Assembly shops that lock screws, plugs and fittings with liquid adhesive often coat them by hand. The band varies, adhesive creeps onto the head, and one person is tied to the job. They need a benchtop thread coating robot. The operator loads one piece, starts the cycle by hand or foot, and takes off a piece with an even band at a programmed place on its thread.

Batches change several times a day. The machine stands on a bench indoors, catches drips and is wiped with solvent. Two people carry it.

The maker is a small equipment builder with its own fitting shop. Its suppliers cast, mould, forge, extrude, print, machine, fold, weld, coat and build electronics.

| Target or limit | Value |
|---|---|
| Volume | 120 a year |
| Threads | M1 to M28; delivered ready for M5 cap screws |
| Piece length, overall | up to 100 mm |
| Piece mass | up to 0.7 kg |
| Coating speed | 75 to 200 turns a minute |
| Travel between positions | 50 mm/s |
| Clamping force on the piece, or on a finger in its place | at most 50 N |
| Accidental push along the piece | 100 N, no damage |
| Change to another screw size | under 2 minutes |
| Bench space, width x depth x height | 700 x 750 x 800 mm |
| Mass | at most 60 kg |
| Adhesive | 30 cc luer lock syringes, 26 mm barrel |
| Mains | 230 V through an IEC C14 inlet, at most 350 W |
| Air | 1 to 7 bar, 6 mm tube |
| Emergency stop | ISO 13850; the piece stays held |
| Factory cost | at most €4,500 |

**Design reasoning**

**What the thread asks for**

The bead must advance one pitch per turn. At 200 rpm a 3 mm pitch needs 10 mm/s, so the 50 mm/s for travel sets the drive speed. The finest pitch, 0.25 mm on M1, sets the resolution. The heaviest piece pulls down with 7 N. Clamping must stay below 50 N, while an accident may bring 100 N.

**1. Lay the piece down and turn it under the needle**

A level, turning thread keeps wet adhesive from running towards the head. With the axis upright, the holding end, a 103 mm gap and the end support stack to 531 mm. On a 205 mm base that makes 736 mm before any hood, against a limit of 800. Lying down, the same 531 mm fits a 600 mm case.

The needle points at the spindle line but leans back 10 degrees. This moves the top of the syringe barrel, 171 mm above the line, 30 mm away from the loading hand.

**2. Hold any head from M1 to M28**

A jaw chuck that opens to an M28 head can hardly grip an M1 head, and it adds a hand operation. I use vacuum through a hollow spindle and a turned acetal jig for each screw size. One set screw holds the jig, which serves the two-minute change.

The M5 jig sucks on a 7 mm recess: 38.5 mm² x 0.08 N/mm² = 3 N. That holds a short screw, such as an M5 x 16 of 0.04 N; long or heavy pieces also need an end support.

The vacuum enters at the spindle's tail, so the motor sits to one side and drives 1:1 by a 3 mm pitch belt. Spinning up a 0.7 kg piece of 14 mm radius in 0.1 s takes 0.5 x 0.7 x 0.014² x 21 / 0.1 = 0.014 N m. The motor gives 0.55 N m running.

The 12 mm shaft runs in two bearings whose centres are 11 mm apart, preloaded by a wave washer. With 7 N hung 98 mm beyond the front bearing, the rear one sees 7 x 98 / 11 = 62 N. The rear bearing's flange is shut between post and motor arm. A 100 N push therefore reaches the arm's four M3 screws, 25 N each.

**3. Press the free end without crushing a finger**

An air cylinder is cheap, but without a regulator of its own its force follows the supply. A 12 mm bore gives 79 N at 7 bar and 11 N at 1 bar. A ball screw alone pushes with 2π x 0.9 x 0.55 / 0.005 = 620 N.

So the screw moves a carriage, and only two tension springs push the live centre. Each has a rate of about 0.21 N/mm and is stretched 17 mm at rest, which gives 7 N. With the full 86 mm travel taken up they give 2 x 0.21 x 103 = 43 N. The quill can yield 88 mm, so it never goes solid.

The 12 mm ground quill runs in one bush on the carriage and one in the front plate, their centres at least 68 mm apart. The motor lies behind the housing on a 1:1 belt. In line, it would end 342 mm from the machine's centre, past the case's 300.

Drawn back, the centre leaves 103 mm to the jig. With the tailstock 8 mm further left it would leave 95 mm, and a 100 mm piece could not be laid in straight. The home switch trips 6 mm before the near buffer, where the gap is only 97 mm, so the program parks the carriage past it, 1 mm from the buffer. That leaves 102 mm.

Stalled on its far buffer at the motor's full peak, the tailstock would load the front plate's two screws with about 3 kN each, and the drive plate's four with about 2.4 kN. Program limits keep it off the buffer, and its driver runs at half current, 1.4 A, which halves both loads. That still leaves 310 N running, against the springs' 43 N.

**4. Follow a 0.25 mm pitch**

A 20-tooth belt drive moves 60 mm a turn, or 0.3 mm per full motor step. That is more than the M1 pitch. A 5 mm lead ball screw moves 0.025 mm. All three linear axes use this 16 mm screw, a 15 mm profile rail and the same milled carriage.

A matched angular contact pair takes the thrust. It is good for 2.15 kN against 1.24 kN at the motor's peak. The far bearing floats, so the screw can grow.

X travels 100 mm, from 2 mm behind the jig's face to 98 mm in front. Z travels 50 mm. The Z load of about 13 N asks only 13 x 0.005 / 2π = 0.01 N m, so I fit no brake; that the unpowered motor holds it is to be tested.

**5. Dose from the syringe as bought**

A separate dispensing valve must be cleaned at every change of adhesive. The 30 cc syringe goes straight into a clamp, with regulated air above its piston and adjustable suck-back against drips. It floats 6 mm on a small rail under a light spring (1.7 to 4.3 N) and about 3 N of its own weight, so a needle set slightly low yields.

**6. Carry it all on one flat deck**

The spindle, end support and gantry share a 12.7 mm aluminium deck. In steel of the same thickness it would weigh 33 kg in place of 11, and take the machine from 52 to about 74 kg. Dowels set the place of the spindle and the end support. Pins in the profile's slots set the gantry's direction and depth; sideways it is adjusted. The gantry stands on a stock 45 x 90 profile.

**7. A case without tools**

At 120 a year, moulds or castings for a 600 mm case would load every machine with tooling cost. The case is folded DC01 sheet, 1.52 mm for the base and 1.21 mm for the hood, welded and powder coated, with an aluminium control panel. The folded covers on the deck are 1.21 mm stainless steel, which stands solvent.

**8. Power, air and the stop**

A 300 W, 24 V supply leaves 50 W of the mains limit for its losses. The stop button works a two-channel safety relay that cuts the four motor drivers and the dose valve. The suction valve stays on. The end support is then unpowered, but its springs' 43 N turn the screw with only 0.03 N m.

The one moving loom arches freely to a gland in the deck; it moves only 100 mm, so I use no cable chain. Mains leads run in saddles of their own on the left wall.

**Making**

- Case: laser cut or punched, folded or rolled, welded, powder coated.
- Deck, plates, carriages, slide bases: milled 6061, anodised. Bearing seats that share a piece are bored in one set-up.
- Riser plate and table: laser cut 6061.
- Spindle, collar, quill sleeve and jig: turned.
- Bought: steppers and drivers, ball screws, rails, bearings, belts, couplings, quill, live centre, rotary union, controller, screen, valves, sensors.

**Assembly and service**

1. Weld and coat the base and hood.
2. Populate the equipment plate and lower it into the base.
3. Build headstock, tailstock and gantry on the deck, then fit the deck.
4. Connect looms and hoses; close the ducts.
5. Fit panel and rear cover, then the syringe, then the hood.

With the rear cover off, the power supply later comes out through the rear opening after two more screws.

**Check against the brief**

| Target | Verdict |
|---|---|
| 120 a year | Met: no piece needs a mould or casting pattern |
| M1 to M28 | Needle clears an M28 thread by 24 mm; only the M5 jig is designed, other sizes to be tested |
| 100 mm length | Met: parked 1 mm from its near buffer, the tailstock leaves 102 mm between jig and centre, so a 100 mm piece has 2 mm of clearance |
| 0.7 kg | To be tested: the centre carries half of it, 3.5 N, by friction alone where the piece has no centre hole |
| 75 to 200 rpm | Met on motor rating: at 1:1 it turns at 200 rpm, and spin-up takes 0.014 of its 0.55 N m |
| 50 mm/s | Screw at 600 rpm; to be tested under load |
| 50 N clamping | To be tested: the springs give 43 N, and their tolerance, friction and the bellows named below can add to it |
| 100 N push | Met: 25 N on each arm screw; 100 x 80 / 9.5 / 2 = 420 N on each M6 screw at the post's foot; even in A2-50 stainless they yield only at 5.03 x 210 = 1,060 N and 20.1 x 210 = 4,220 N |
| Size change | One set screw; to be tested |
| Bench space | Met: about 610 x 650 x 690 mm over louvres, knobs and fittings, within 700 x 750 x 800 |
| 60 kg | Met on an estimate of 52 kg; to be weighed. For two people to carry it, grips must be added: the sides stand only 10 mm off the bench |
| 30 cc syringe | Met: 26.4 mm clamp bore for the 26 mm barrel |
| 230 V, 350 W | C14 inlet fitted; draw to be tested |
| 1 to 7 bar, 6 mm tube | Connection met; suction at low pressure to be tested, but ejectors commonly need 4 bar or more for 0.8 bar of vacuum, so for 1 bar an electric pump must be worked out |
| Emergency stop | Suction stays on; the hold of the unpowered end support and Z, and ISO 13850, to be tested |
| €4,500 | Not costed; served by steppers, shared slide parts and folded sheet |
| Drips, solvent | The flat deck has no rim, so a tray under the needle must be added; paint, seals and screen to be tested with the solvent |
| Even band, start by hand or foot | Evenness to be tested; run button and foot switch socket fitted, the switch itself isn't in the model yet |

Weak spots that stay open:

- The centre stops 17 mm from the jig, so shorter screws rely on 3 N of suction. A needle that touches one pushes with about 5 N, so its clearance must be set and the hold tested.
- Bush play of about 0.04 mm can become about 0.1 mm either way at the fully extended point; the band must be tested there.
- The motors have no encoders, so a lost step shows only at the next homing. How often to home has to be worked out.
- The front is open, and X and Z can push with 1,200 N at the motors' peak. On its way back the tailstock draws the quill's sleeve to 2 mm from the front plate with up to 620 N, even at half current. Protection of the hands is missed at both places. Before release, a clear front guard must be added, with a safety switch that stops X, Z and the spindle while it is open, and a bellows from the front plate to the centre's body must keep fingers out from behind the sleeve. For the guard, its hinge, its room in front of the syringe and a stop circuit that leaves the tailstock powered have to be worked out. The bellows needs a fixing and a vent, and must fold from 120 to 32 mm with a pull below the springs' 7 N at rest. The customer's risk assessment must cover the rest.
- If a lost step defeats the program limits, the tailstock can stall on its far buffer. At half current the front plate's two screws then see about 1.5 kN each, and the drive plate's four about 1.2 kN. The screws' class must be set and both joints calculated for that.

The model doesn't have the front guard with its safety switch, the bellows, the drip tray, the carrying grips, the foot switch or the electric vacuum pump yet.

design.py (build123d, millimetres) builds the pieces and their assembly, and ends with product, the parts list, where each made piece names the folder of its shop programs. Its other words: bodies: what moves as one, the first standing still; joins: how the copies of a body hold; joints: a tree, each at 0 in the pose drawn; after: joints that move first; stops: copies that meet at the end of a range; couples: gears, screws, belts and cables; springs: their two ends; cables: drawn only; order: each copy with the way it comes from, and how far; show: about six seconds of the product at work; carries: the load of its use; yearly: how many are made in a year; spec: the ratings, loads, sizes and flows of such a product; drives: what moves each axis; tools: tool points with their payload; unit: two parts of one bought reducer or screw. Part 1 of 5:

FILE: design.py
"""Benchtop thread coating robot: vacuum spindle, electric tailstock, and a syringe on two leaning slides."""

from collections import defaultdict
from functools import cache
from math import copysign, cos, radians, sin, tan

from build123d import *


# ---------------------------------------------------------------- sizes

# Case
WIDTH, DEPTH, NOSE, TOP_Z = 600, 550, 80, 690
DECK_Z, DECK_T = 205, 12.7
BASE_T, HOOD_T, COVER_T, BEND_R = 1.52, 1.21, 1.21, 1.6
FOOT_D, FOOT_H = 30, 12
SLOPE, CORNER_R, SEAM_Y, LIP = 30, 60, 22, 22
BASE_TOP, BASE_BOTTOM = DECK_Z - DECK_T, FOOT_H - BASE_T
BASE_H, BASE_MID, BASE_BACK = BASE_TOP - BASE_BOTTOM, (BASE_TOP + BASE_BOTTOM) / 2, DEPTH - BASE_T
FLOOR_Z = FOOT_H + BASE_T
LOUVRES, LOUVRE_Y, LOUVRE_PITCH, LOUVRE_L, LOUVRE_W, LOUVRE_H = 9, 98, 45.5, 60, 24, 5
LIP_HOLE, DECK_SCREW_Y = 13, (60, 275, 490)
FRONT_SCREWS, DRIVER_WAY = [(x, 12) for x in (-200, 0, 200)], 9  # driven from below, through holes in the floor
REAR_SCREW_Z = (-60, 60)
FEET = [(x, y) for x in (-246, 246) for y in (-47, 510)]
HOOD_R, HOOD_KNEE, HOOD_LEAN, FASCIA_Z, HOOD_LAP = 75, 288, 7.5, 648, 38
HOOD_SCREWS = [(x, y) for x in (-286, 286) for y in (120, 430)]
DECK_W, BACK_SCREWS = DEPTH - HOOD_T, [(x, DECK_Z - DECK_T / 2) for x in (-200, 0, 200)]  # the hood's back laps the deck's edge
HOOD_PINS = [(286, y) for y in (200, 350)]
LAMP_SCREW_X, LAMP_IN, LIGHT_BUTTON_UP = (-150, 150), 16, 20
CLEAT_Y, CLEAT_Z, CLEAT_PITCH = 480, 568, 12
LAMP_L, LAMP_LUG_T, LAMP_WINDOW, FASCIA_LIP = 276, 1.2, (260, 10), 28
LAMP_LEAD_Y, CLIP_Y, CLIP_Z, CLIP_H = 500, 200, 330, 5

# Control panel, along the slope from the deck's lower front edge
PANEL_L, PANEL_H, PANEL_T, PANEL_R, PANEL_MID = 500, 135, 1.9, 8, -85
PANEL_SCREWS = [(x, PANEL_MID + y) for x in (-236, 0, 236) for y in (-61, 61)]
WINDOW_L, WINDOW_H, WINDOW_TAB = 460, 113, 20
ROCKER_AT, GAUGE_AT, REGULATOR_AT = (-216, PANEL_MID), (-146, -56), (-146, -107)
SUCK_BACK_AT, SUCK_BACK_LUG = (-86, -84), 29
SCREEN_AT, STOP_AT, RUN_AT = (90, PANEL_MID), (205, -54), (205, -116)
PANEL_EARTH = (-190, -122)
SCREEN_L, SCREEN_H, SCREEN_CUT, ROCKER_CUT = 166, 105, (156, 96), (22, 30)
GAUGE_HOLE, REGULATOR_HOLE, SUCK_BACK_HOLE, STOP_HOLE, BUTTON_HOLE = 42.5, 30.5, 12.3, 22.3, 16.2

# Rear cover, from its middle as seen from behind
INLET_AT, INLET_CUT, INLET_PITCH, INLET_EAR = (215, 0), (28, 48), 40, 3  # IEC 60320 C14 module
AIR_AT, AIR_HOLE, PEDAL_AT = (120, 20), 14.3, (-225, 0)
SWITCH_AT, SWITCH_CUT, COVER_EARTH = (45, 20), (31, 31), (165, -40)
FAN_AT, FAN_SIZE, FAN_T, FAN_PITCH = (-95, 0), 80, 25, 71.5

# Equipment plate
TRAY_L, TRAY_W, TRAY_T, TRAY_Y, TRAY_POST = 520, 440, 1.9, 270, 10
TRAY_Z = FOOT_H + TRAY_POST + TRAY_T
TRAY_SCREWS = [(x, y) for x in (-248, 0, 248) for y in (122, 478)]
DIN_AT, DIN_L, DIN_H, DIN_PITCH = (-70, 180), 320, 7.5, 300  # TS35 rail to EN 60715
TERMINALS_X, RELAY_X, PLC_X = -175, -105, -10
SUPPLY_AT, SUPPLY_PITCH, CARRIER_L, CARRIER_W, CARRIER_PITCH, HEAD_WAY = (-115, 405), (150, 50), 250, 115, 233, 9
DRIVER_X, DRIVER_Y, DRIVER_PITCH = {"spindle": 30, "x": 85, "z": 140, "tail": 195}, 390, 112
VALVES_AT, VALVE_PITCH, MANIFOLD_PITCH, VALVE_PORTS = (-190, 285), 26, 70, (5, 13, 21)
MANIFOLD_PORTS = {"suction": (-18, 4), "regulator": (0, 6), "suck back": (18, 4)}
EJECTOR_AT, EJECTOR_PITCH = (-80, 333), 30
DUCT_X, DUCT_Y, DUCT_L, DUCT_W, DUCT_H, DUCT_WALL, DUCT_PITCH = 66, {"front": 85, "rear": 288}, 348, 60, 100, 1.5, 300
DUCT_SLOT, DUCT_SLOTS, DUCT_BEAD = 8, [12 * k - 162 for k in range(28)], 0.6
SADDLE_H, SADDLE_WINDOW = 24, 14
MAINS_Z, PANEL_BOND_Z, WALL_SADDLES = 150, 44, (70, 200, 300, 400)
TRAY_SADDLES = [(-235, 140, 90), (-248, 300, 90), (248, 230, 90), (248, 360, 90), (248, 430, 90), (180, 478, 0), (20, 478, 0)]  # x, y and the angle of the run
DECK_SADDLES = [(-140, 382, 90), (-60, 425, 0), (-60, 455, 0), (70, 461, 0), (-100, 335, 0), (90, 335, 0), (166, 285, 90), (-60, 93, 0), (80, 93, 0),
                (141, 200, 90), (225, 320, 90), (266, 260, 90), (266, 420, 90), (-80, 245, 0)]
BOARD_AT, BOARD_L, BOARD_W, BOARD_T, BOARD_POST = (175, 210), 110, 80, 1.6, 8
BOARD_HOLES = [(x, y) for x in (-50, 50) for y in (-35, 35)]
BOARD_PLUGS = {"supply": (-32, -33), "plc": (-4, -33), "fan": (20, -33), "lamp": (35, -33), "dose": (-48, 12), "suction": (-48, -10),
               "switched": (-48, 25), "spindle": (-34, 33), "x": (-17, 33), "z": (0, 33), "tail": (17, 33), "vacuum": (34, 33)}
SUPPLY_TOP, ROW_TOP, RELAY_TOP, PLC_TOP, DRIVER_TOP, DRIVER_PLUG_H = 16, 38, 50, 50, 72, 14
SUPPLY_TERMINALS, DRIVER_PLUGS = [(-99, 10 * k) for k in range(-4, 5)], {"signal": (-4, -30), "power": (-4, 30)}
ROW_TERMINALS = {(k, row): (8 * k - 36, 15 * row) for k in range(10) for row in (-1, 1)}
PLC_TERMINALS = {(k, row): (10 * k - 55, 37 * row) for k in range(12) for row in (-1, 1)}
RELAY_TERMINALS = [(x, y) for y in (42, 32, -32, -42) for x in (-7, 0, 7)]
EARTH_STUD, BONDING_STUD, DECK_EARTH = (-190, 520), (-100, 520), (-250, 505)
BONDING_LUGS = {"deck": 0, "cover": 180, "panel": -45, "supply": -135}

# NEMA 23 stepper
MOTOR_SIDE, MOTOR_PITCH, MOTOR_PILOT, MOTOR_SHAFT, MOTOR_SHAFT_L, SHAFT_FLAT = 56.4, 47.14, 38.1, 6.35, 21, 0.5
MOTOR_FLANGE, MOTOR_FRONT, MOTOR_STACK, MOTOR_REAR = 5, 10, 32, 12
MOTOR_HOLE, BELT_PILOT = 5, 39.2  # a belt's motor shifts 0.5 each way on its screws, to set the tension
MOTOR_HOLES = [(x * MOTOR_PITCH / 2, y * MOTOR_PITCH / 2) for x in (-1, 1) for y in (-1, 1)]
PLUG_Z, PLUG_OUT = -MOTOR_FRONT - MOTOR_STACK - MOTOR_REAR / 2, MOTOR_SIDE / 2 + 7
PLUG_LEAD = 24  # free behind a plug, to pull it and to bend its cable

# Slides: x along the screw from the motor's face, z from the screw's axis away from the base
X_STROKE, Z_STROKE, TAIL_STROKE, LEAD = 100, 50, 86, 5
SLIDE_W, SLIDE_TOP, SLIDE_BOTTOM, SLIDE_FRONT, PLATE_T, MOTOR_PLATE_W = 40, -32, -48, 16, 8, 57
RAIL_W, RAIL_H, RAIL_PITCH, RAIL_SEAT, RAIL_BLOCK_H = 15, 10, 40, -33, 16  # MGN15
RAIL_ROOM = 0.2  # one wall of the groove is the rail's shoulder, and the other stands clear
RAIL_BLOCK_HOLES, RAIL_BLOCK_AT = [(x, y) for x in (-10, 10) for y in (-12.5, 12.5)], 43
SCREW_D, JOURNAL_D, BEARING_D, BEARING_W, END_FLOAT = 16, 8, 19, 6, 0.2  # a 79M8 pair at the motor and a 698 at the far end
CAP_SIDE, CAP_T, CAP_BORE, CAP_GAP, CAP_SCREWS = 30, 3.04, 15, 0.2, [(y, z) for y in (-10, 10) for z in (-10, 10)]
COUPLING_AT, COUPLING_D, COUPLING_L, HUB_L = 12.5, 20, 25, 8
BLOCK_AT, BLOCK_T, BLOCK_FOOT, BLOCK_FOOT_TOP = 43, 15, 11, -18
THRUST_AT, LOCKNUT_H = BLOCK_AT - CAP_GAP, 5  # the pair stands proud of its seat, so that the cap closes on its outer rings
BUFFER_H, BUFFER_Z = 4, -16
NUT_D, NUT_L, NUT_FLANGE_D, NUT_FLATS, NUT_FLANGE_T, NUT_PCD = 28, 28, 48, 40, 10, 38  # DIN 69051 flange
NUT_HOLES = [(NUT_PCD / 2 * cos(radians(a)), NUT_PCD / 2 * sin(radians(a))) for a in (0, 45, 135, 180)]
GREASE_ANGLE, GREASE_DEEP = 247.5, 5.5
CARRIAGE_L, CARRIAGE_W, CARRIAGE_TOP, CARRIAGE_BOTTOM = 64, 48, 28, RAIL_SEAT + RAIL_BLOCK_H
CARRIAGE_HOLES = [(x, y) for x in (-13, 13) for y in (-18, 18)]
CARRIAGE_DOWELS = [(0, -19), (0, 19)]
RAIL_AT = BLOCK_AT + BLOCK_T + BUFFER_H
HOME = RAIL_AT + NUT_FLANGE_T
SLIDE_END = HOME + CARRIAGE_L + BUFFER_H
SIDE_SCREW_Y, END_SCREW_Y, END_SCREW_Z = 14, 8, -40
BLOCK_SCREWS = [(BLOCK_AT - BLOCK_FOOT / 2, y) for y in (-SIDE_SCREW_Y, SIDE_SCREW_Y)]
BLOCK_BOLTS, BLOCK_DOWEL = [(BLOCK_AT + 9, y) for y in (-SIDE_SCREW_Y, SIDE_SCREW_Y)], (BLOCK_AT + 2, 0)  # from behind the base
END_DOWELS, END_DOWEL_DEEP = [(y, -36) for y in (-16, 16)], 4
SENSOR_W, SENSOR_L, SENSOR_HEAD, SENSOR_TAIL, SENSOR_HOLE, SENSOR_PITCH = 18, 36, 18, 11, 28, 10.5  # SN04
SENSOR_GAP, BRACKET_T, BRACKET_FACE, BRACKET_SCREW_Z = 2, 6, -25, -41
X_SENSOR, Z_SENSOR = 230, 76
FLAG_T, FLAG_W, FLAG_DROP, FLAG_SCREWS = 1.9, 12, -23.5, [(x, -2) for x in (-12, 12)]  # from the carriage's middle
SENSOR_FACE = CARRIAGE_W / 2 + FLAG_T + SENSOR_GAP
X_CLIPS, Z_CLIPS, CLIP_TAB = [(x, END_SCREW_Z) for x in (100, 160)], [(x, 13) for x in (24, 80)], 2

# Gantry: x to the right, y behind the needle, z up the needle from the spindle line
AXIS_Y, AXIS_Z, LEAN = 93, 285, 10
X_START, X_UP, X_POSE = -212, 161, X_STROKE
Z_START, Z_BACK = 305, 106
CROSS_T, CROSS_W, CROSS_L, CROSS_SCREW = 10, 60, 88, 34
CROSS_OFFSET = -9  # the Z slide stands left of the X carriage's middle, so that the needle reaches the jig's face
X_BACK = Z_BACK - SLIDE_BOTTOM + CROSS_T + CARRIAGE_TOP
HEAD_X = X_START + HOME + X_POSE + CARRIAGE_L / 2 + CROSS_OFFSET
Z_CARRIAGE_UP = Z_START - HOME - CARRIAGE_L / 2

# Head, in the gantry's directions from the middle of the Z slide
HEAD_W, HEAD_TOP, HEAD_BOTTOM, HEAD_T, SPACER_T, SPACER_BOTTOM = 60, 228, 138, 8, 16, 175
SPACER_FACE = Z_BACK - CARRIAGE_TOP - SPACER_T
HEAD_FACE = SPACER_FACE - HEAD_T
HEAD_SCREWS = [(x, z) for x in (-13, 13) for z in (194, 220)]
FLOAT_RAIL_AT, FLOAT_RAIL_L, FLOAT_RAIL_HOLES, FLOAT_H = 141, 60, (10, 30, 50), 10  # MGN9
FLOAT_BLOCK_UP, FLOAT_BLOCK_L, FLOAT = 177, 40, 6
FLOAT_BLOCK_HOLES = [(x, z) for x in (-7.5, 7.5) for z in (-8, 8)]
ARM_W, ARM_TOP, ARM_T, ARM_REACH, ARM_FOOT = 16, 222, 8, 24, FLOAT_BLOCK_UP + FLOAT_BLOCK_L / 2 + FLOAT
ARM_SCREWS = [(-4, 208.5), (4, 208.5)]
SLIDER_W, SLIDER_T, SLIDER_BOTTOM, SLIDER_TOP = 28, 16, 120, 191
SLIDER_FACE = HEAD_FACE - FLOAT_H - SLIDER_T
SPRING_BACK, SPRING_D, SPRING_WIRE, SPRING_COILS, SPRING_FREE, SPRING_SEAT = SLIDER_FACE + SLIDER_T / 2, 7, 0.6, 10, 25, SLIDER_TOP + 2
SPRING_L = ARM_TOP - ARM_T - SPRING_SEAT
HOLDER_W, HOLDER_T, HOLDER_TOP, HOLDER_STEP, HOLDER_TAPER, HOLDER_BOTTOM = 48, 8, 187, 87, 75, 58
HOLDER_FACE = SLIDER_FACE - HOLDER_T
HOLDER_SCREWS = [(x, z) for x in (-6, 6) for z in (128, 159)]
SYRINGE_X, BARREL_D, BARREL_BORE, BARREL_L, LUER_D = -5, 26, 22.6, 106, 10  # 30 cc barrel with luer lock
CLAMP_UP, CLAMP_T, CLAMP_W, CLAMP_FRONT, CLAMP_PITCH = 141, 8, 32, 19, 20
REST_T, REST_W, REST_FRONT, REST_PITCH = 10, 16, 8, 8
BARREL_UP, NEEDLE_TIP = HOLDER_BOTTOM + REST_T, 38

# Stand
RISER_X, RISER_Y, RISER_L, RISER_W, RISER_H, SLOT_W, SLOT_LIP = -67, 382, 180, 90, 45, 10, 6  # 45 x 90 profile
RISER_PLATE_T, TABLE_T, TABLE_X, TABLE_L, TABLE_W = 12.7, 4.76, -72, 200, 94
STAND_X, STAND_Y, STAND_L, STAND_W, STAND_T = -88, 380, 144, 70, 12.7
RISER_Z = DECK_Z + RISER_PLATE_T
TABLE_Z = RISER_Z + RISER_H
STAND_Z = TABLE_Z + TABLE_T
SLOT_Y = (RISER_Y - RISER_W / 4, RISER_Y + RISER_W / 4)
RISER_SCREWS = [(RISER_X + x, y) for x in (-65, 65) for y in SLOT_Y]
STAND_SCREWS = [(STAND_X + x, y) for x in (-37, 37) for y in SLOT_Y]
KNOB_AT = (9, SLOT_Y[0])
RISER_PINS, STAND_PINS = ([(x + k * half, SLOT_Y[1]) for k in (-1, 1)] for x, half in ((RISER_X, 82), (STAND_X, 58)))  # they stand in the riser's rear slots
RISER_PIN_DEEP, STAND_PIN_DEEP = 7.3, 7
UPRIGHT_X, UPRIGHT_T, UPRIGHT_FRONT, UPRIGHT_W, UPRIGHT_H = (STAND_X - 60, STAND_X + 60), 12, STAND_Y - STAND_W / 2, 56, 141
UPRIGHT_SCREWS, UPRIGHT_DOWEL = (12, 44), 28

# Headstock: z along the spindle from the post's right face, x to the rear, y up
POST_X, POST_T, POST_W, POST_TOP_W, POST_TOP, POST_KNEE = -169, 19, 88, 44, 22, -58
POST_FOOT = DECK_Z - AXIS_Z
POST_SCREWS, POST_DOWELS = (-30, 30), (-15, 15)
SPINDLE_D, SPINDLE_BEARING_D, SPINDLE_BEARING_W, FLANGE_D, FLANGE_T = 12, 28, 8, 30.5, 1.5  # a 6001 in front and an F6001 behind
BEARING_GAP, ARM_BORE = POST_T - 2 * SPINDLE_BEARING_W, 26  # the arm's bore is the F6001's housing shoulder
NOSE_D, NOSE_L = 16, 20
SOCKET_D, SOCKET_L, SEAL_BORE, SEAL_BORE_L, THROAT_D, THROAT_END = 10, 13, 8, 6, 5, -22
THREAD_END, PULLEY_SEAT_D, TAIL_END, TAIL_THREAD = -25.5, 10, -39.5, 7.5
COLLAR_D, COLLAR_L, INDEX_Z, INDEX_ANGLE, JIG_SCREW_Z, JIG_SCREW_ANGLE, INDEX_GAP = 23, 19, 8, 215, 15, 35, 18.3
JIG_D, JIG_L, JIG_TAPER, JIG_TIP_D, JIG_SOCKET_D, JIG_SOCKET_L = 29, 29, 6, 17, 8.75, 5  # an ISO 4762 M5 head is 5 high, and 8.72 if knurled
JIG_SPIGOT_D, JIG_SPIGOT_L, JIG_NECK, JIG_NECK_D = SOCKET_D - 0.04, SOCKET_L - 0.5, (-7.05, -2.5), 9
JIG_PILOT_D, JIG_END, JIG_GROOVE, JIG_GROOVE_D = SEAL_BORE - 0.1, -JIG_SPIGOT_L - SEAL_BORE_L, (-17, -15), 5.6
SUCTION_D, SUCTION_DEEP, VACUUM_D, VACUUM_END, PORT_D = 7, 1, 4, -6, 2.5  # 3 N of suction on the head's rim
BELT_SPAN, BELT_DROP, BELT_W, BELT_T, BELT_PITCH = 126, 19, 6, 1.3, 3  # HTD 3M
SPINDLE_TEETH, TAIL_TEETH, PULLEY_L, PULLEY_HUB = 30, 20, 13.5, 5
DIMPLE_D, DIMPLE_DEEP, DIMPLE_ANGLE, DIMPLE_Z = 3.2, 0.5, 90, THREAD_END - PULLEY_HUB / 2  # for the pulley's set screw
DIMPLE_POINT = DIMPLE_D / 2 / tan(radians(59))
SPINDLE_MOTOR = (BELT_SPAN * cos(radians(BELT_DROP)), -BELT_SPAN * sin(radians(BELT_DROP)))
MOTOR_ARM_T, MOTOR_ARM_SIDE, MOTOR_ARM_SCREWS = 6, 60, [(x, y) for x in (-14, 14) for y in (-14, 14)]
GUARD_R, GUARD_H, GUARD_WALL, GUARD_END, GUARD_SCREWS = 25, 20, 2.5, 4.5, (42, 84)
UNION_D, UNION_L, UNION_WAY = 16, 30.5, 24  # from the spindle's end; it passes the guard with 4 of room all round
MOTOR_COVER_L, MOTOR_COVER_SCREWS = 64, (-12, 12)
PLUG_NOTCH = 12
FILTER_AT, STANDPIPE_AT, FILTER_H, STANDPIPE_H, BARB_L = (-172, 285), (-198, 305), 84, 76, 14

# Tailstock, in the slides' directions
TAIL_START, TAIL_Z, TAIL_BELT_SPAN = 288, 247.5, 72  # leaves 103 between the jig and the drawn-back centre
HOUSING_FRONT, HOUSING_BACK, HOUSING_TOP, BELT_COVER_END, BELT_COVER_BACK, BELT_COVER_TOP = 65, 132, 306, 266, 199, 281
TAIL_FRONT, TAIL_BACK = AXIS_Y - HOUSING_FRONT - COVER_T, AXIS_Y - HOUSING_BACK + COVER_T
TAIL_BOTTOM, QUILL_Z = DECK_Z - TAIL_Z, AXIS_Z - TAIL_Z
TAIL_LEFT = SLIDE_END + TAIL_STROKE
TAIL_SCREWS, TAIL_DOWELS = [(x, y) for x in (84, 196) for y in (-27, 18)], [(104, -27), (176, -27)]
TAIL_END_SCREWS, TAIL_DRIVE_SCREWS, TAIL_END_DOWELS = (
    [(y, (TAIL_BOTTOM + SLIDE_TOP) / 2) for y in row] for row in ((-24, 14), range(-25, 15, 13), (-33, 22)))
HOUSING_ROW, HOUSING_END_SCREW_Z, HOUSING_LIP = [(x, -38) for x in (71, 140, 209)], 3, 15
HOUSING_SCREWS = [*HOUSING_ROW, (TAIL_LEFT + PLATE_T / 2, HOUSING_END_SCREW_Z)]
BELT_COVER_SCREW_X, BELT_COVER_SCREW_Z, BELT_COVER_TOP_SCREW = 50, (-27.5, 17.5), -39
TAIL_MOTOR_T, TAIL_HUB = 5, BLOCK_AT - 5.5
TAIL_SENSOR, TAIL_SENSOR_L, TAIL_SENSOR_GAP = (124, -17), 30, 1.2  # in the housing's back; the flag passes it sideways and trips it 6 before the buffer
TAIL_SENSOR_FACE = -CARRIAGE_W / 2 - FLAG_T - TAIL_SENSOR_GAP
YOKE_T, YOKE_GRIP, YOKE_LIFT, QUILL_FLAT_DEEP = 10, 8, 1, 0.5
QUILL_D, QUILL_L, QUILL_END, QUILL_F7 = 12, 183, HOME - YOKE_GRIP, -0.025
BUSH_D, BUSH_R7, BUSH_E7 = 16, 0.03, 0.04  # ISO 2795 sintered bush as sold, for an H7 seat and an f7 shaft; its bore closes when it is pressed in
QUILL_HOLDER_T, QUILL_HOLDER_H, QUILL_RIB = 9, 21.7, 21
ANCHOR_D, ANCHOR_H, ANCHOR_Y, ANCHOR_X = 6, 15, 17.5, (HOME - YOKE_T / 2, HOME + CARRIAGE_L - 4)  # on the yoke and on the holder
QUILL_SPRING_D, QUILL_SPRING_WIRE, QUILL_SPRING_COILS, QUILL_SPRING_FREE = 13, 1, 28, 42  # two of them pull 7 N at rest and 44 N at the most
QUILL_SPRING_L = ANCHOR_X[1] - ANCHOR_X[0] - ANCHOR_D
SLEEVE_D, SLEEVE_L, SLEEVE_GRIP, SLEEVE_SCREWS = 19, 21, 11, [(z, a) for z in (5, 16) for a in range(20, 360, 90)]
QUILL_GIVE = QUILL_END + QUILL_L - SLEEVE_GRIP - (HOME + CARRIAGE_L + BUFFER_H + PLATE_T)  # more than the stroke: the quill never goes solid
CENTRE_D, CENTRE_L, CENTRE_SHANK_D, CENTRE_SHANK_L, POINT_D, POINT_L = 20, 26, 10, 21, 7, 11

# Ways through the deck
SMALL_WAY, GROMMET_WALL, LARGE_WAY, CABLE_GLAND_H, LOOM_D = 12, 1.5, 20, 22, {"x": 12, "z": 8}
SMALL_WAYS = {"suction": (-241, AXIS_Y), "index": (-161, AXIS_Y), "spindle": (POST_X - POST_T - PLUG_Z, AXIS_Y + SPINDLE_MOTOR[0] + PLUG_OUT + PLUG_LEAD),
              "tail": (TAIL_START - BLOCK_AT - TAIL_MOTOR_T + PLUG_Z, AXIS_Y + TAIL_BELT_SPAN + PLUG_OUT + PLUG_LEAD),
              "tail home": (TAIL_START - TAIL_SENSOR[0], 166), "dose": (36, 245), "lamp": (266, LAMP_LEAD_Y)}
LARGE_WAYS = {"x": (-195, 402), "z": (22, 461)}
SPARE_HOLES = [(-137, 63), (-14, 63)]

# Fasteners
PITCH = {3: 0.5, 4: 0.7, 5: 0.8, 6: 1}
CLEARANCE = {3: 3.4, 4: 4.5, 5: 5.5, 6: 6.6}
COUNTERBORE = {3: 6, 4: 8, 5: 10, 6: 11}
CLINCH = {4: (5.4, 7.9, 2), 5: (6.4, 8.7, 2), 6: (8.7, 11, 4)}
STANDOFF = {3: 4.2, 4: 7.1}
SINK = {3: 3.5, 4: 4.4, 5: 5.7, 6: 6.5}  # heads just under the face; deeper where a stock screw length asks for it
RAIL_SINK, BASE_SINK, BLOCK_SINK, CARRIAGE_SINK, CROSS_SINK, SPACER_SINK, SLIDER_SINK, DRIVE_SINK = 4.5, 7, 6, 18.5, 5, 7, 6.5, 7
DOWEL_DEEP, DECK_DOWEL_DEEP, LUG_T, WASHER_T, BEND_RELIEF = 6, 9, 0.8, 0.5, 2
PRESS, DOWEL_PRESS, SLIP, PUSH, K5, LEAD_IN = -0.01, -0.02, 0.02, 0.01, 0.005, 0.4

RIGHT, LEFT, BACK, FRONT, UP, DOWN = (1, 0, 0), (-1, 0, 0), (0, 1, 0), (0, -1, 0), (0, 0, 1), (0, 0, -1)
STANDS, HANGS = (Align.CENTER, Align.CENTER, Align.MIN), (Align.CENTER, Align.CENTER, Align.MAX)
CUT = Mode.SUBTRACT


def frame(origin, x, z):
    return Plane(origin=origin, x_dir=x, z_dir=z).location


SLOPE_FACE = Pos(0, 0, BASE_TOP) * Rot(90 - SLOPE, 0, 0)
PANEL_FACE = SLOPE_FACE * Pos(0, 0, PANEL_T)
FASCIA_FACE = Pos(0, (FASCIA_Z - HOOD_KNEE) * tan(radians(HOOD_LEAN)), FASCIA_Z) * Rot(90 - HOOD_LEAN, 0, 0)
REAR_FACE = frame((0, DEPTH, BASE_MID), LEFT, BACK)
GANTRY = Pos(0, AXIS_Y, AXIS_Z) * Rot(-LEAN, 0, 0)
HEAD = GANTRY * Pos(HEAD_X, 0, 0)
X_SLIDE = GANTRY * frame((X_START, X_BACK, X_UP), RIGHT, FRONT)
Z_SLIDE = GANTRY * frame((HEAD_X, Z_BACK, Z_START), DOWN, FRONT)
TAIL_SLIDE = frame((TAIL_START, AXIS_Y, TAIL_Z), LEFT, UP)
HEADSTOCK = frame((POST_X, AXIS_Y, AXIS_Z), BACK, RIGHT)
UPRIGHTS = [frame((x - UPRIGHT_T / 2, UPRIGHT_FRONT, STAND_Z + STAND_T), BACK, RIGHT) for x in UPRIGHT_X]
X_MOUNTS = [x - X_START for x in UPRIGHT_X]
Z_MOUNTS = [Z_START - X_UP + z for z in (-CROSS_SCREW, CROSS_SCREW)]
UPRIGHT_PIN, *UPRIGHT_SEATS = [(UPRIGHTS[0].inverse() * X_SLIDE * Pos(X_MOUNTS[0], y, SLIDE_BOTTOM)).position for y in (0, -SIDE_SCREW_Y, SIDE_SCREW_Y)]
UPRIGHT_FACING = (-cos(radians(LEAN)), sin(radians(LEAN)), 0)


# ---------------------------------------------------------------- features


def facing(way, points):
    """Places on a face that looks that way."""
    return [Plane(origin=p, z_dir=way).location for p in points]


def on_top(z, spots):
    return facing(UP, [(x, y, z) for x, y in spots])


def underneath(z, spots):
    return facing(DOWN, [(x, y, z) for x, y in spots])


def on_end(way, x, spots):
    return facing(way, [(x, y, z) for y, z in spots])


def on_side(way, y, spots):
    return facing(way, [(x, y, z) for x, z in spots])


def around(radius, z, angle):
    """A place on a round piece, looking outward."""
    return Rot(0, 0, angle) * frame((radius, 0, z), UP, RIGHT)


def sunk(places, depth):
    return [p * Pos(0, 0, -depth) for p in places]


def drilled(places, d, depth):
    with Locations(*places):
        Cylinder(d / 2, depth, align=HANGS, mode=CUT)


def tapped(places, d, depth):
    """Blind threads, drilled three pitches deeper."""
    drilled(places, d, depth)
    drilled(places, d - PITCH[d], depth + 3 * PITCH[d])


def reamed(places, d, depth):
    """Blind dowel holes, drilled a little deeper."""
    drilled(places, d, depth)
    drilled(places, round(d) - 0.2, depth + 1)


def counterbored(places, d, depth, sink):
    drilled(places, CLEARANCE[d], depth)
    drilled(places, COUNTERBORE[d], sink)


def countersunk(places, d, depth):
    """For ISO 10642 heads."""
    drilled(places, CLEARANCE[d], depth)
    with Locations(*places):
        Cone(d / 2, 1.12 * d, 0.62 * d, align=HANGS, mode=CUT)


def seat(places, d, depth):
    """A bore that fits, with its lead-in."""
    drilled(places, d, depth)
    with Locations(*places):
        Cone(d / 2 - LEAD_IN, d / 2 + LEAD_IN, 2 * LEAD_IN, align=HANGS, mode=CUT)


def block(x, y, z, mode=Mode.ADD):
    """A box between two values on each axis; one number is a width about the middle."""
    spans = [sorted(s) if isinstance(s, tuple) else (-s / 2, s / 2) for s in (x, y, z)]
    with Locations(tuple(sum(s) / 2 for s in spans)):
        Box(*(b - a for a, b in spans), mode=mode)


def boss(places, d, height):
    with Locations(*places):
        Cylinder(d / 2, height, align=STANDS)


def rod(d, z0, z1, mode=Mode.ADD):
    with Locations((0, 0, min(z0, z1))):
        Cylinder(d / 2, abs(z1 - z0), align=STANDS, mode=mode)


def hexagon(flats, z0, z1, mode=Mode.ADD):
    with BuildSketch(Plane.XY.offset(z0)) as outline:
        RegularPolygon(flats / 2, 6, major_radius=False)
    extrude(outline.sketch, z1 - z0, mode=mode)


def pad(length, width, radius, z0, z1, at=(0, 0), mode=Mode.ADD):
    with BuildSketch(Plane.XY.offset(z0)) as outline:
        with Locations(at):
            RectangleRounded(length, width, radius)
    extrude(outline.sketch, z1 - z0, mode=mode)


def spun(profile, mode=Mode.ADD):
    """Revolves (diameter, z) corners about z."""
    with BuildSketch(Plane.XZ) as half:
        Polygon(*[(d / 2, z) for d, z in profile], align=None)
    revolve(half.sketch, Axis.Z, mode=mode)


def flange(start, end, outward, toward, thickness, leg, angle=90):
    """Folds a flange from the edge start to end of a sheet's inside face; leg is its straight part."""
    with BuildSketch(Plane(origin=start, x_dir=outward, z_dir=Vector(outward).cross(Vector(toward)))) as section:
        with BuildLine():
            inner = CenterArc((0, BEND_R), BEND_R, -90, angle)
            outer = CenterArc((0, BEND_R), BEND_R + thickness, -90, angle)
            run = (inner % 1) * leg
            Line(inner @ 0, outer @ 0)
            Polyline(inner @ 1, inner @ 1 + run, outer @ 1 + run, outer @ 1)
        make_face()
    edge = Vector(end) - Vector(start)
    extrude(section.sketch, edge.length, dir=edge.normalized())


def plate_outline(y, z, radius=1):
    """The end view of a slide's plate."""
    with BuildSketch(Plane.YZ) as outline:
        with Locations((sum(y) / 2, sum(z) / 2)):
            RectangleRounded(abs(y[1] - y[0]), abs(z[1] - z[0]), radius)
    return outline.sketch


def grid(at, pitch):
    return [(at[0] + x * pitch[0] / 2, at[1] + y * pitch[1] / 2) for x in (-1, 1) for y in (-1, 1)]


def pair(at, dx=0, dy=0):
    return [(at[0] + k * dx / 2, at[1] + k * dy / 2) for k in (-1, 1)]


def shifted(spots, dx=0, dy=0):
    return [(x + dx, y + dy) for x, y in spots]


def rail_length(stroke):
    return SLIDE_END + stroke - RAIL_AT - 3


def rail_holes(stroke):
    count = int((rail_length(stroke) - 10) // RAIL_PITCH) + 1
    return [(RAIL_AT + rail_length(stroke) / 2 + (k - (count - 1) / 2) * RAIL_PITCH, 0) for k in range(count)]


END_SCREWS = pair((0, END_SCREW_Z), dx=2 * END_SCREW_Y)
SUPPLY_SCREWS, CARRIER_SCREWS = grid(SUPPLY_AT, SUPPLY_PITCH), pair(SUPPLY_AT, dx=CARRIER_PITCH)
DUCT_SCREWS = [spot for y in DUCT_Y.values() for spot in pair((DUCT_X, y), dx=DUCT_PITCH)]
TRAY_NUTS = [*pair(DIN_AT, dx=DIN_PITCH), *pair(VALVES_AT, dx=MANIFOLD_PITCH), *pair(EJECTOR_AT, dx=EJECTOR_PITCH), *CARRIER_SCREWS, *DUCT_SCREWS,
             *[spot for x in DRIVER_X.values() for spot in pair((x, DRIVER_Y), dy=DRIVER_PITCH)]]
FOOT_DOWELS = [(x - STAND_X, UPRIGHT_FRONT + UPRIGHT_DOWEL - STAND_Y) for x in UPRIGHT_X]
CROSS_DOWELS = pair((CROSS_OFFSET, 0), dy=2 * CROSS_SCREW)
HOLDER_ANCHORS, YOKE_ANCHORS = pair((ANCHOR_X[1] - HOME - CARRIAGE_L / 2, 0), dy=2 * ANCHOR_Y), pair((ANCHOR_X[0] - HOME, 0), dy=2 * ANCHOR_Y)
GREASE_PORT = around(NUT_FLANGE_D / 2, -NUT_FLANGE_T / 2, GREASE_ANGLE)
DECK_SCREWS = [(k * (WIDTH / 2 - LIP_HOLE), y) for k in (-1, 1) for y in DECK_SCREW_Y]
REAR_SCREWS = [(k * (WIDTH / 2 - LIP_HOLE), z) for k in (-1, 1) for z in REAR_SCREW_Z]
POST_BOLTS, POST_PINS = ([(POST_X - POST_T / 2, AXIS_Y + y) for y in row] for row in (POST_SCREWS, POST_DOWELS))
TAIL_BOLTS, TAIL_PINS = ([(TAIL_START - x, AXIS_Y - y) for x, y in row] for row in (TAIL_SCREWS, TAIL_DOWELS))
SUCK_BACK_SCREW = (SUCK_BACK_AT[0], SUCK_BACK_AT[1] + SUCK_BACK_LUG)
CLAMP_SCREWS = pair((SYRINGE_X, CLAMP_UP + CLAMP_T / 2), dx=CLAMP_PITCH)
REST_SCREWS = pair((SYRINGE_X, HOLDER_BOTTOM + REST_T / 2), dx=REST_PITCH)
SCREEN_PLUGS, SCREEN_CLAMPS = (-40, 20), [Rot(0, 0, a) * Pos(SCREEN_CUT[0] / 2 + 4.5, y) for a in (0, 180) for y in (-25, 25)]
BASE_BEND, HOOD_BEND, COVER_BEND = BEND_R + BASE_T, BEND_R + HOOD_T, BEND_R + COVER_T


# ---------------------------------------------------------------- case


@cache
def make_base_side():
    """The same panel on both sides: x to the rear, z outward."""
    edge, back = BASE_H / 2 - BASE_BEND, BASE_BACK - BASE_BEND
    with BuildPart() as louvre:
        with BuildSketch(Plane.XZ):
            Polygon((-LOUVRE_W / 2, 0), (LOUVRE_W / 2, 0), (LOUVRE_W / 2, LOUVRE_H), align=None)
        extrude(amount=LOUVRE_L / 2, both=True)
        with BuildSketch(Plane.YZ):
            Polygon((-LOUVRE_L / 2, 0), (LOUVRE_L / 2, 0), (0, LOUVRE_L / 2), align=None)
        extrude(amount=LOUVRE_W, both=True, mode=Mode.INTERSECT)
    with BuildPart() as side:
        block((SEAM_Y, back), 2 * edge, (-BASE_T, 0))
        for k in (-1, 1):
            flange((SEAM_Y, k * edge, -BASE_T), (back - BEND_RELIEF, k * edge, -BASE_T), (0, k, 0), DOWN, BASE_T, LIP - BASE_BEND)
            drilled(on_side((0, k, 0), k * BASE_H / 2, [(y, -LIP_HOLE) for y in DECK_SCREW_Y]), CLINCH[5][0], BASE_T)
        flange((back, BEND_RELIEF - edge, -BASE_T), (back, edge - BEND_RELIEF, -BASE_T), RIGHT, DOWN, BASE_T, LIP - BASE_BEND)
        drilled(on_end(RIGHT, BASE_BACK, [(z, -LIP_HOLE) for z in REAR_SCREW_Z]), CLINCH[4][0], BASE_T)
        row = [(LOUVRE_Y + k * LOUVRE_PITCH, 0) for k in range(LOUVRES)]
        with Locations(*[(x, y, 0) for x, y in row]):
            add(louvre.part)
        with Locations(*[(x, y, -BASE_T) for x, y in row]):
            add(louvre.part, mode=CUT)
    return side.part


@cache
def make_apron():
    """The base's rolled nose, cut to the slope."""
    half, front = WIDTH / 2 - BASE_T, BASE_T - NOSE
    with BuildPart() as inside:
        with BuildSketch(Plane.XY.offset(BASE_BOTTOM)) as plan:
            with Locations((0, (front + SEAM_Y) / 2)):
                Rectangle(2 * half, SEAM_Y - front)
            fillet(plan.vertices().group_by(Axis.Y)[0], CORNER_R - BASE_T)
        extrude(amount=BASE_H)
        split(bisect_by=Plane(SLOPE_FACE), keep=Keep.BOTTOM)
    walls = [f for f in inside.faces() if abs(f.normal_at().Z) < 0.01 and f.normal_at().Y < 0.5]
    with BuildPart() as apron:
        for wall in walls:
            add(Solid.thicken(wall, BASE_T))
    return apron.part


@cache
def make_slope_plate():
    stretch, radius = 1 / sin(radians(SLOPE)), CORNER_R - BASE_T
    half, top, corner = WIDTH / 2 - BASE_T, -BASE_BEND * tan(radians(90 - SLOPE) / 2), (CORNER_R - NOSE) / sin(radians(SLOPE))
    with BuildPart() as plate:
        with BuildSketch():
            with Locations(*pair((0, corner), dx=WIDTH - 2 * CORNER_R)):
                Ellipse(radius, radius * stretch)
            with Locations((0, corner)):
                Rectangle(WIDTH - 2 * CORNER_R, 2 * radius * stretch)
                Rectangle(2 * half, radius * stretch, align=(Align.CENTER, Align.MIN))
            with Locations((0, top)):
                Rectangle(WIDTH, NOSE * stretch, align=(Align.CENTER, Align.MIN), mode=CUT)
            with Locations((0, PANEL_MID)):
                RectangleRounded(WINDOW_L, WINDOW_H, PANEL_R, mode=CUT)
            with Locations(*[spot for spot in PANEL_SCREWS if spot[0] == 0]):
                RectangleRounded(WINDOW_TAB, WINDOW_TAB, 3)
            with Locations(*PANEL_SCREWS):
                Circle(CLINCH[4][0] / 2, mode=CUT)
        extrude(amount=-BASE_T)
        flange((-half, top, -BASE_T), (half, top, -BASE_T), BACK, DOWN, BASE_T, SEAM_Y - 4, angle=90 - SLOPE)
        drilled([SLOPE_FACE.inverse() * p for p in on_top(BASE_TOP, FRONT_SCREWS)], CLEARANCE[4], BASE_T)
    return plate.part


@cache
def make_floor():
    front, back, inner = BASE_T - NOSE, BASE_BACK - BASE_BEND, WIDTH / 2 - LIP
    with BuildPart() as floor:
        with BuildSketch(Plane.XY.offset(FOOT_H)) as plan:
            with Locations((0, (front + SEAM_Y - 2) / 2)):
                Rectangle(WIDTH - 2 * BASE_T, SEAM_Y - 2 - front)
            fillet(plan.vertices().group_by(Axis.Y)[0], CORNER_R - BASE_T)
            Rectangle(WIDTH - 2 * BASE_BEND, back, align=(Align.CENTER, Align.MIN))
        extrude(amount=BASE_T)
        flange((-inner, back, FLOOR_Z), (inner, back, FLOOR_Z), BACK, UP, BASE_T, LIP - BASE_BEND)  # welded to the sides at both ends
        drilled(on_top(FLOOR_Z, FEET), CLINCH[6][0], BASE_T)
        drilled(on_top(FLOOR_Z, TRAY_SCREWS), STANDOFF[4], BASE_T)
        drilled(on_top(FLOOR_Z, [EARTH_STUD, BONDING_STUD]), 4, BASE_T)
        drilled(on_top(FLOOR_Z, FRONT_SCREWS), DRIVER_WAY, BASE_T)
    return floor.part


@cache
def make_rear_cover():
    with BuildPart() as cover:
        with BuildSketch():
            RectangleRounded(WIDTH, BASE_H, 2)
            with Locations(*REAR_SCREWS, *grid(FAN_AT, (FAN_PITCH, FAN_PITCH))):
                Circle(CLEARANCE[4] / 2, mode=CUT)
            for k in range(-4, 5):
                with Locations((FAN_AT[0], FAN_AT[1] + 8 * k)):
                    SlotOverall(2 * (38**2 - (8 * k) ** 2) ** 0.5, 5, mode=CUT)
            with Locations(INLET_AT):
                RectangleRounded(*INLET_CUT, 1, mode=CUT)
            with Locations(*pair(INLET_AT, dx=INLET_PITCH)):
                Circle(CLEARANCE[3] / 2, mode=CUT)
            with Locations(SWITCH_AT):
                RectangleRounded(*SWITCH_CUT, 0.5, mode=CUT)
            with Locations(COVER_EARTH):
                Circle(2, mode=CUT)
            with Locations(AIR_AT):
                Circle(AIR_HOLE / 2, mode=CUT)
            with Locations(PEDAL_AT):
                Circle(BUTTON_HOLE / 2, mode=CUT)
        extrude(amount=-BASE_T)
    return cover.part


@cache
def make_equipment_plate():
    with BuildPart() as plate:
        pad(TRAY_L, TRAY_W, 6, -TRAY_T, 0, at=(0, TRAY_Y))
        drilled(on_top(0, TRAY_SCREWS), CLEARANCE[4], TRAY_T)
        drilled(on_top(0, SUPPLY_SCREWS), HEAD_WAY, TRAY_T)
        drilled(on_top(0, TRAY_NUTS), CLINCH[4][0], TRAY_T)
        drilled(on_top(0, shifted(BOARD_HOLES, *BOARD_AT)), STANDOFF[3], TRAY_T)
    return plate.part


@cache
def make_supply_carrier():
    """With two screws undone, the power supply comes out on it through the rear opening."""
    with BuildPart() as carrier:
        pad(CARRIER_L, CARRIER_W, 4, 0, TRAY_T, at=SUPPLY_AT)
        drilled(on_top(TRAY_T, SUPPLY_SCREWS + CARRIER_SCREWS), CLEARANCE[4], TRAY_T)
    return carrier.part


@cache
def make_interface_board():
    with BuildPart() as board:
        block(BOARD_L, BOARD_W, (0, BOARD_T))
        drilled(on_top(BOARD_T, BOARD_HOLES), 3.2, BOARD_T)
    return board.part


@cache
def make_panel():
    holes = {GAUGE_AT: GAUGE_HOLE, REGULATOR_AT: REGULATOR_HOLE, SUCK_BACK_AT: SUCK_BACK_HOLE, SUCK_BACK_SCREW: CLEARANCE[5], STOP_AT: STOP_HOLE, RUN_AT: BUTTON_HOLE}
    with BuildPart() as panel:
        pad(PANEL_L, PANEL_H, PANEL_R, -PANEL_T, 0, at=(0, PANEL_MID))
        pad(*SCREEN_CUT, 1, -PANEL_T, 0, at=SCREEN_AT, mode=CUT)
        pad(*ROCKER_CUT, 0.5, -PANEL_T, 0, at=ROCKER_AT, mode=CUT)
        drilled(on_top(0, PANEL_SCREWS), CLEARANCE[4], PANEL_T)
        drilled(on_top(0, [PANEL_EARTH]), 4, PANEL_T)  # for a flush stud, whose head lies under the paint
        for at, d in holes.items():
            drilled(on_top(0, [at]), d, PANEL_T)
    return panel.part


@cache
def make_deck():
    with BuildPart() as deck:
        pad(WIDTH, DECK_W, 1, -DECK_T, 0, at=(0, DECK_W / 2))
        countersunk(on_top(0, DECK_SCREWS), 5, DECK_T)
        tapped(on_top(0, HOOD_SCREWS + SPARE_HOLES) + underneath(-DECK_T, [DECK_EARTH, *FRONT_SCREWS]), 4, 8.5)
        tapped(on_side(BACK, DECK_W, shifted(BACK_SCREWS, dy=-DECK_Z)), 4, 10.5)
        drilled(on_top(0, POST_BOLTS + TAIL_BOLTS + RISER_SCREWS), CLEARANCE[6], DECK_T)
        reamed(on_top(0, POST_PINS + TAIL_PINS + HOOD_PINS), 5 + DOWEL_PRESS, DECK_DOWEL_DEEP)
        reamed(on_top(0, RISER_PINS), SLOT_W + DOWEL_PRESS, RISER_PIN_DEEP)
        drilled(on_top(0, [FILTER_AT]), 10, DECK_T)  # M10 x 1
        drilled(on_top(0, [STANDPIPE_AT]), 8, DECK_T)  # M8 x 1
        seat(on_top(0, SMALL_WAYS.values()), SMALL_WAY, DECK_T)
        drilled(on_top(0, LARGE_WAYS.values()), LARGE_WAY, DECK_T)  # M20 x 1.5
    return deck.part


def arch(inset, bottom):
    """The hood's front view, that far inside its skin."""
    with BuildSketch(Plane.XZ) as outline:
        with Locations((0, bottom)):
            Rectangle(WIDTH - 2 * inset, TOP_Z - inset - bottom, align=(Align.CENTER, Align.MIN))
        fillet(outline.vertices().group_by(Axis.Y)[-1], HOOD_R - inset)
    return outline.sketch


@cache
def make_hood():
    foot, inside = DECK_Z + HOOD_BEND, WIDTH / 2 - HOOD_T
    with BuildPart() as hood:
        extrude(arch(0, foot), DEPTH, dir=BACK)
        extrude(arch(HOOD_T, DECK_Z), DEPTH, dir=BACK, mode=CUT)
        split(bisect_by=Plane(FASCIA_FACE), keep=Keep.BOTTOM)
        for k in (-1, 1):
            flange((k * inside, 0, foot), (k * inside, DEPTH, foot), DOWN, (-k, 0, 0), HOOD_T, LIP - HOOD_BEND)
        drilled(on_top(DECK_Z + HOOD_T, HOOD_SCREWS), CLEARANCE[4], HOOD_T)
        drilled(on_top(DECK_Z + HOOD_T, HOOD_PINS), 5.3, HOOD_T)
        drilled(on_end(RIGHT, WIDTH / 2, pair((CLEAT_Y, CLEAT_Z), dy=CLEAT_PITCH)), CLEARANCE[3], HOOD_T)
    return hood.part


@cache
def make_hood_back():
    foot, edge, inside, shoulder = DECK_Z + HOOD_BEND, WIDTH / 2 - HOOD_T - HOOD_BEND, DEPTH - HOOD_T, TOP_Z - HOOD_R
    with BuildPart() as back:
        extrude(Pos(0, inside, 0) * arch(HOOD_T, foot), HOOD_T, dir=BACK)
        for k in (-1, 1):
            block((k * edge, k * WIDTH), (inside, DEPTH), (DECK_Z, shoulder), CUT)
            flange((k * edge, inside, foot + BEND_RELIEF), (k * edge, inside, shoulder - BEND_RELIEF), (k, 0, 0), FRONT, HOOD_T, HOOD_LAP - HOOD_BEND)
        block(WIDTH - 2 * LIP - 8, (inside, DEPTH), (BASE_TOP + 0.5, foot))
        drilled(on_side(BACK, DEPTH, BACK_SCREWS), CLEARANCE[4], HOOD_T)
    return back.part


@cache
def make_fascia():
    stretch, radius, half = 1 / cos(radians(HOOD_LEAN)), HOOD_R - HOOD_T, WIDTH / 2 - LIP
    with BuildPart() as fascia:
        with BuildSketch():
            with Locations((0, (TOP_Z - HOOD_R - FASCIA_Z) * stretch)):
                Rectangle(WIDTH - 2 * HOOD_R, 2 * radius * stretch)
                with GridLocations(WIDTH - 2 * HOOD_R, 0, 2, 1):
                    Ellipse(radius, radius * stretch)
            with Locations((0, HOOD_BEND)):
                Rectangle(WIDTH, HOOD_R, align=(Align.CENTER, Align.MIN), mode=Mode.INTERSECT)
            with Locations((0, LIGHT_BUTTON_UP)):
                Circle(BUTTON_HOLE / 2, mode=CUT)
        extrude(amount=-HOOD_T)
        flange((-half, HOOD_BEND, -HOOD_T), (half, HOOD_BEND, -HOOD_T), FRONT, DOWN, HOOD_T, FASCIA_LIP - HOOD_BEND)
        with BuildSketch(Plane.XZ):  # the lamp shines down through this window
            with Locations((0, -LAMP_IN)):
                RectangleRounded(*LAMP_WINDOW, 2)
        extrude(amount=-HOOD_T, mode=CUT)
        drilled(on_side(FRONT, 0, [(x, -LAMP_IN) for x in LAMP_SCREW_X]), CLEARANCE[3], HOOD_T)
    return fascia.part


# ---------------------------------------------------------------- stand


@cache
def make_riser_plate():
    with BuildPart() as plate:
        pad(RISER_L + 6, RISER_W + 2, 1, 0, RISER_PLATE_T)
        drilled(on_top(RISER_PLATE_T, shifted(RISER_SCREWS, -RISER_X, -RISER_Y)), CLEARANCE[6], RISER_PLATE_T)
        drilled(on_top(RISER_PLATE_T, shifted(RISER_PINS, -RISER_X, -RISER_Y)), SLOT_W + 0.2, RISER_PLATE_T)
    return plate.part


@cache
def make_table():
    with BuildPart() as table:
        pad(TABLE_L, TABLE_W, 2, 0, TABLE_T)
        drilled(on_top(TABLE_T, shifted(STAND_SCREWS + [KNOB_AT], -TABLE_X, -RISER_Y)), CLEARANCE[6], TABLE_T)
        drilled(on_top(TABLE_T, shifted(STAND_PINS, -TABLE_X, -RISER_Y)), SLOT_W + 0.5, TABLE_T)
    return table.part

@cache
def make_stand_foot():
    with BuildPart() as foot:
        pad(STAND_L, STAND_W, 1, 0, STAND_T)
        counterbored(on_top(STAND_T, shifted(STAND_SCREWS, -STAND_X, -STAND_Y)), 6, STAND_T, SINK[6])
        counterbored(underneath(0, [(x - STAND_X, UPRIGHT_FRONT + y - STAND_Y) for x in UPRIGHT_X for y in UPRIGHT_SCREWS]), 5, STAND_T, SINK[5])
        reamed(on_top(STAND_T, FOOT_DOWELS), 5 + DOWEL_PRESS, DECK_DOWEL_DEEP)
        reamed(underneath(0, shifted(STAND_PINS, -STAND_X, -STAND_Y)), SLOT_W + DOWEL_PRESS, STAND_PIN_DEEP)
    return foot.part


@cache
def make_upright():
    """Its leaning face carries the X slide."""
    lean, low = tan(radians(LEAN)), UPRIGHT_SEATS[0]
    knee = low.Y - low.X / lean
    with BuildPart() as upright:
        with BuildSketch():
            Polygon((0, 0), (UPRIGHT_W, 0), (UPRIGHT_W, UPRIGHT_H - 20), (UPRIGHT_W - 20, UPRIGHT_H), ((UPRIGHT_H - knee) * lean, UPRIGHT_H), (0, knee), align=None)
        extrude(amount=UPRIGHT_T)
        tapped(on_side(FRONT, 0, [(x, UPRIGHT_T / 2) for x in UPRIGHT_SCREWS]), 5, 11)
        tapped(facing(UPRIGHT_FACING, UPRIGHT_SEATS), 4, 9)
        drilled(on_side(FRONT, 0, [(UPRIGHT_DOWEL, UPRIGHT_T / 2)]), 5 + SLIP, 8)
        reamed(facing(UPRIGHT_FACING, [UPRIGHT_PIN]), 3 + DOWEL_PRESS, DOWEL_DEEP)
    return upright.part


# ---------------------------------------------------------------- slides


def dowelled(places):
    """Where a plate sits on the two dowels in a base's end."""
    reamed(places, 3 + SLIP, END_DOWEL_DEEP + 0.5)


def rail_groove(start, end):
    block((start, end), (-RAIL_W / 2 - SLIP, RAIL_W / 2 + RAIL_ROOM), (RAIL_SEAT, SLIDE_TOP), CUT)


def slide_base(stroke, mounts, sensor, side, clips):
    end = SLIDE_END + stroke
    with BuildPart() as base:
        block((PLATE_T, end), SLIDE_W, (SLIDE_BOTTOM, SLIDE_TOP))
        rail_groove(PLATE_T, end)
        tapped(on_top(RAIL_SEAT, rail_holes(stroke)), 3, 6.5)
        tapped(on_top(SLIDE_TOP, BLOCK_SCREWS), 4, 10)
        counterbored(on_top(SLIDE_TOP, [(x, y) for x in mounts for y in (-SIDE_SCREW_Y, SIDE_SCREW_Y)]), 4, SLIDE_TOP - SLIDE_BOTTOM, BASE_SINK)
        tapped(on_end(LEFT, PLATE_T, END_SCREWS) + on_end(RIGHT, end, END_SCREWS), 4, 10)
        reamed(on_end(LEFT, PLATE_T, END_DOWELS) + on_end(RIGHT, end, END_DOWELS), 3 + DOWEL_PRESS, END_DOWEL_DEEP)
        counterbored(underneath(SLIDE_BOTTOM, BLOCK_BOLTS), 4, SLIDE_TOP - SLIDE_BOTTOM, SINK[4])
        reamed(on_top(RAIL_SEAT, [BLOCK_DOWEL]), 3 + DOWEL_PRESS, DOWEL_DEEP)
        reamed(underneath(SLIDE_BOTTOM, [(x, 0) for x in mounts]), 3 + SLIP, 5)
        tapped(on_side((0, side, 0), side * SLIDE_W / 2, pair((sensor, BRACKET_SCREW_Z), dx=SENSOR_PITCH)), 3, 7)
        tapped(clips, 3, 5.5)
    return base.part


@cache
def make_x_base():
    return slide_base(X_STROKE, X_MOUNTS, X_SENSOR, 1, on_side(BACK, SLIDE_W / 2, X_CLIPS))


@cache
def make_z_base():
    return slide_base(Z_STROKE, Z_MOUNTS, Z_SENSOR, -1, underneath(SLIDE_BOTTOM, Z_CLIPS))


@cache
def make_motor_plate():
    with BuildPart() as plate:
        extrude(plate_outline((-MOTOR_PLATE_W / 2, MOTOR_PLATE_W / 2), (SLIDE_BOTTOM, MOTOR_PLATE_W / 2), 1.5), PLATE_T)
        seat(on_end(LEFT, 0, [(0, 0)]), MOTOR_PILOT + 0.05, 2)  # NEMA 23 pilot
        drilled(on_end(LEFT, 0, [(0, 0)]), 15, PLATE_T)
        drilled(on_end(LEFT, 0, MOTOR_HOLES), 4, PLATE_T)
        counterbored(on_end(LEFT, 0, END_SCREWS), 4, PLATE_T, SINK[4])
        dowelled(on_end(RIGHT, PLATE_T, END_DOWELS))
    return plate.part


def thrust_seat():
    """One bore for the angular contact pair, with a shoulder for its outer rings and threads for the cap."""
    mouth = on_end(LEFT, BLOCK_AT, [(0, 0)])
    drilled(mouth, CAP_BORE, BLOCK_T)
    seat(mouth, BEARING_D, 2 * BEARING_W - CAP_GAP)
    tapped(on_end(LEFT, BLOCK_AT, CAP_SCREWS), 3, 8)


def floating_seat():
    drilled(on_end(LEFT, 0, [(0, 0)]), BEARING_D - 2, PLATE_T)
    seat(on_end(LEFT, 0, [(0, 0)]), BEARING_D, BEARING_W + END_FLOAT)


@cache
def make_bearing_block():
    start, end = BLOCK_AT - BLOCK_FOOT, BLOCK_AT + BLOCK_T
    with BuildPart() as support:
        block((BLOCK_AT, end), SLIDE_W, (SLIDE_TOP, SLIDE_FRONT))
        block((start, BLOCK_AT), SLIDE_W, (SLIDE_TOP, BLOCK_FOOT_TOP))
        block((start, end), RAIL_W, (RAIL_SEAT + 0.2, SLIDE_TOP))  # a key in the rail's groove
        thrust_seat()
        counterbored(on_top(BLOCK_FOOT_TOP, BLOCK_SCREWS), 4, BLOCK_FOOT_TOP - SLIDE_TOP, BLOCK_SINK)
        tapped(underneath(SLIDE_TOP, BLOCK_BOLTS), 4, 10)
        reamed(underneath(RAIL_SEAT + 0.2, [BLOCK_DOWEL]), 3 + SLIP, 5)
    return support.part


@cache
def make_bearing_cap():
    """Clamps the outer rings of the face-to-face pair, which closes their ground-in preload."""
    with BuildPart() as cap:
        pad(CAP_SIDE, CAP_SIDE, 3, 0, CAP_T)
        drilled(on_top(CAP_T, [(0, 0)]), CAP_BORE, CAP_T)
        drilled(on_top(CAP_T, CAP_SCREWS), CLEARANCE[3], CAP_T)
    return cap.part


@cache
def make_end_plate():
    with BuildPart() as plate:
        extrude(plate_outline((-SLIDE_W / 2, SLIDE_W / 2), (SLIDE_BOTTOM, SLIDE_FRONT)), PLATE_T)
        floating_seat()
        counterbored(on_end(RIGHT, PLATE_T, END_SCREWS), 4, PLATE_T, SINK[4])
        dowelled(on_end(LEFT, 0, END_DOWELS))
    return plate.part


@cache
def make_carriage():
    with BuildPart() as carriage:
        block((0, CARRIAGE_L), CARRIAGE_W, (CARRIAGE_BOTTOM, CARRIAGE_TOP))
        drilled(on_end(LEFT, 0, [(0, 0)]), SCREW_D + 1, CARRIAGE_L)
        seat(on_end(LEFT, 0, [(0, 0)]), NUT_D + SLIP, NUT_L + 0.5)
        tapped(on_end(LEFT, 0, NUT_HOLES), 5, 12)
        counterbored(on_top(CARRIAGE_TOP, shifted(RAIL_BLOCK_HOLES, RAIL_BLOCK_AT)), 3, CARRIAGE_TOP - CARRIAGE_BOTTOM, CARRIAGE_SINK)
        tapped(on_top(CARRIAGE_TOP, shifted(CARRIAGE_HOLES, CARRIAGE_L / 2)), 4, 9)
        reamed(on_top(CARRIAGE_TOP, shifted(CARRIAGE_DOWELS, CARRIAGE_L / 2)), 3 + DOWEL_PRESS, DOWEL_DEEP)
        for k in (-1, 1):
            tapped(on_side((0, k, 0), k * CARRIAGE_W / 2, shifted(FLAG_SCREWS, CARRIAGE_L / 2)), 3, 5.5)
    return carriage.part
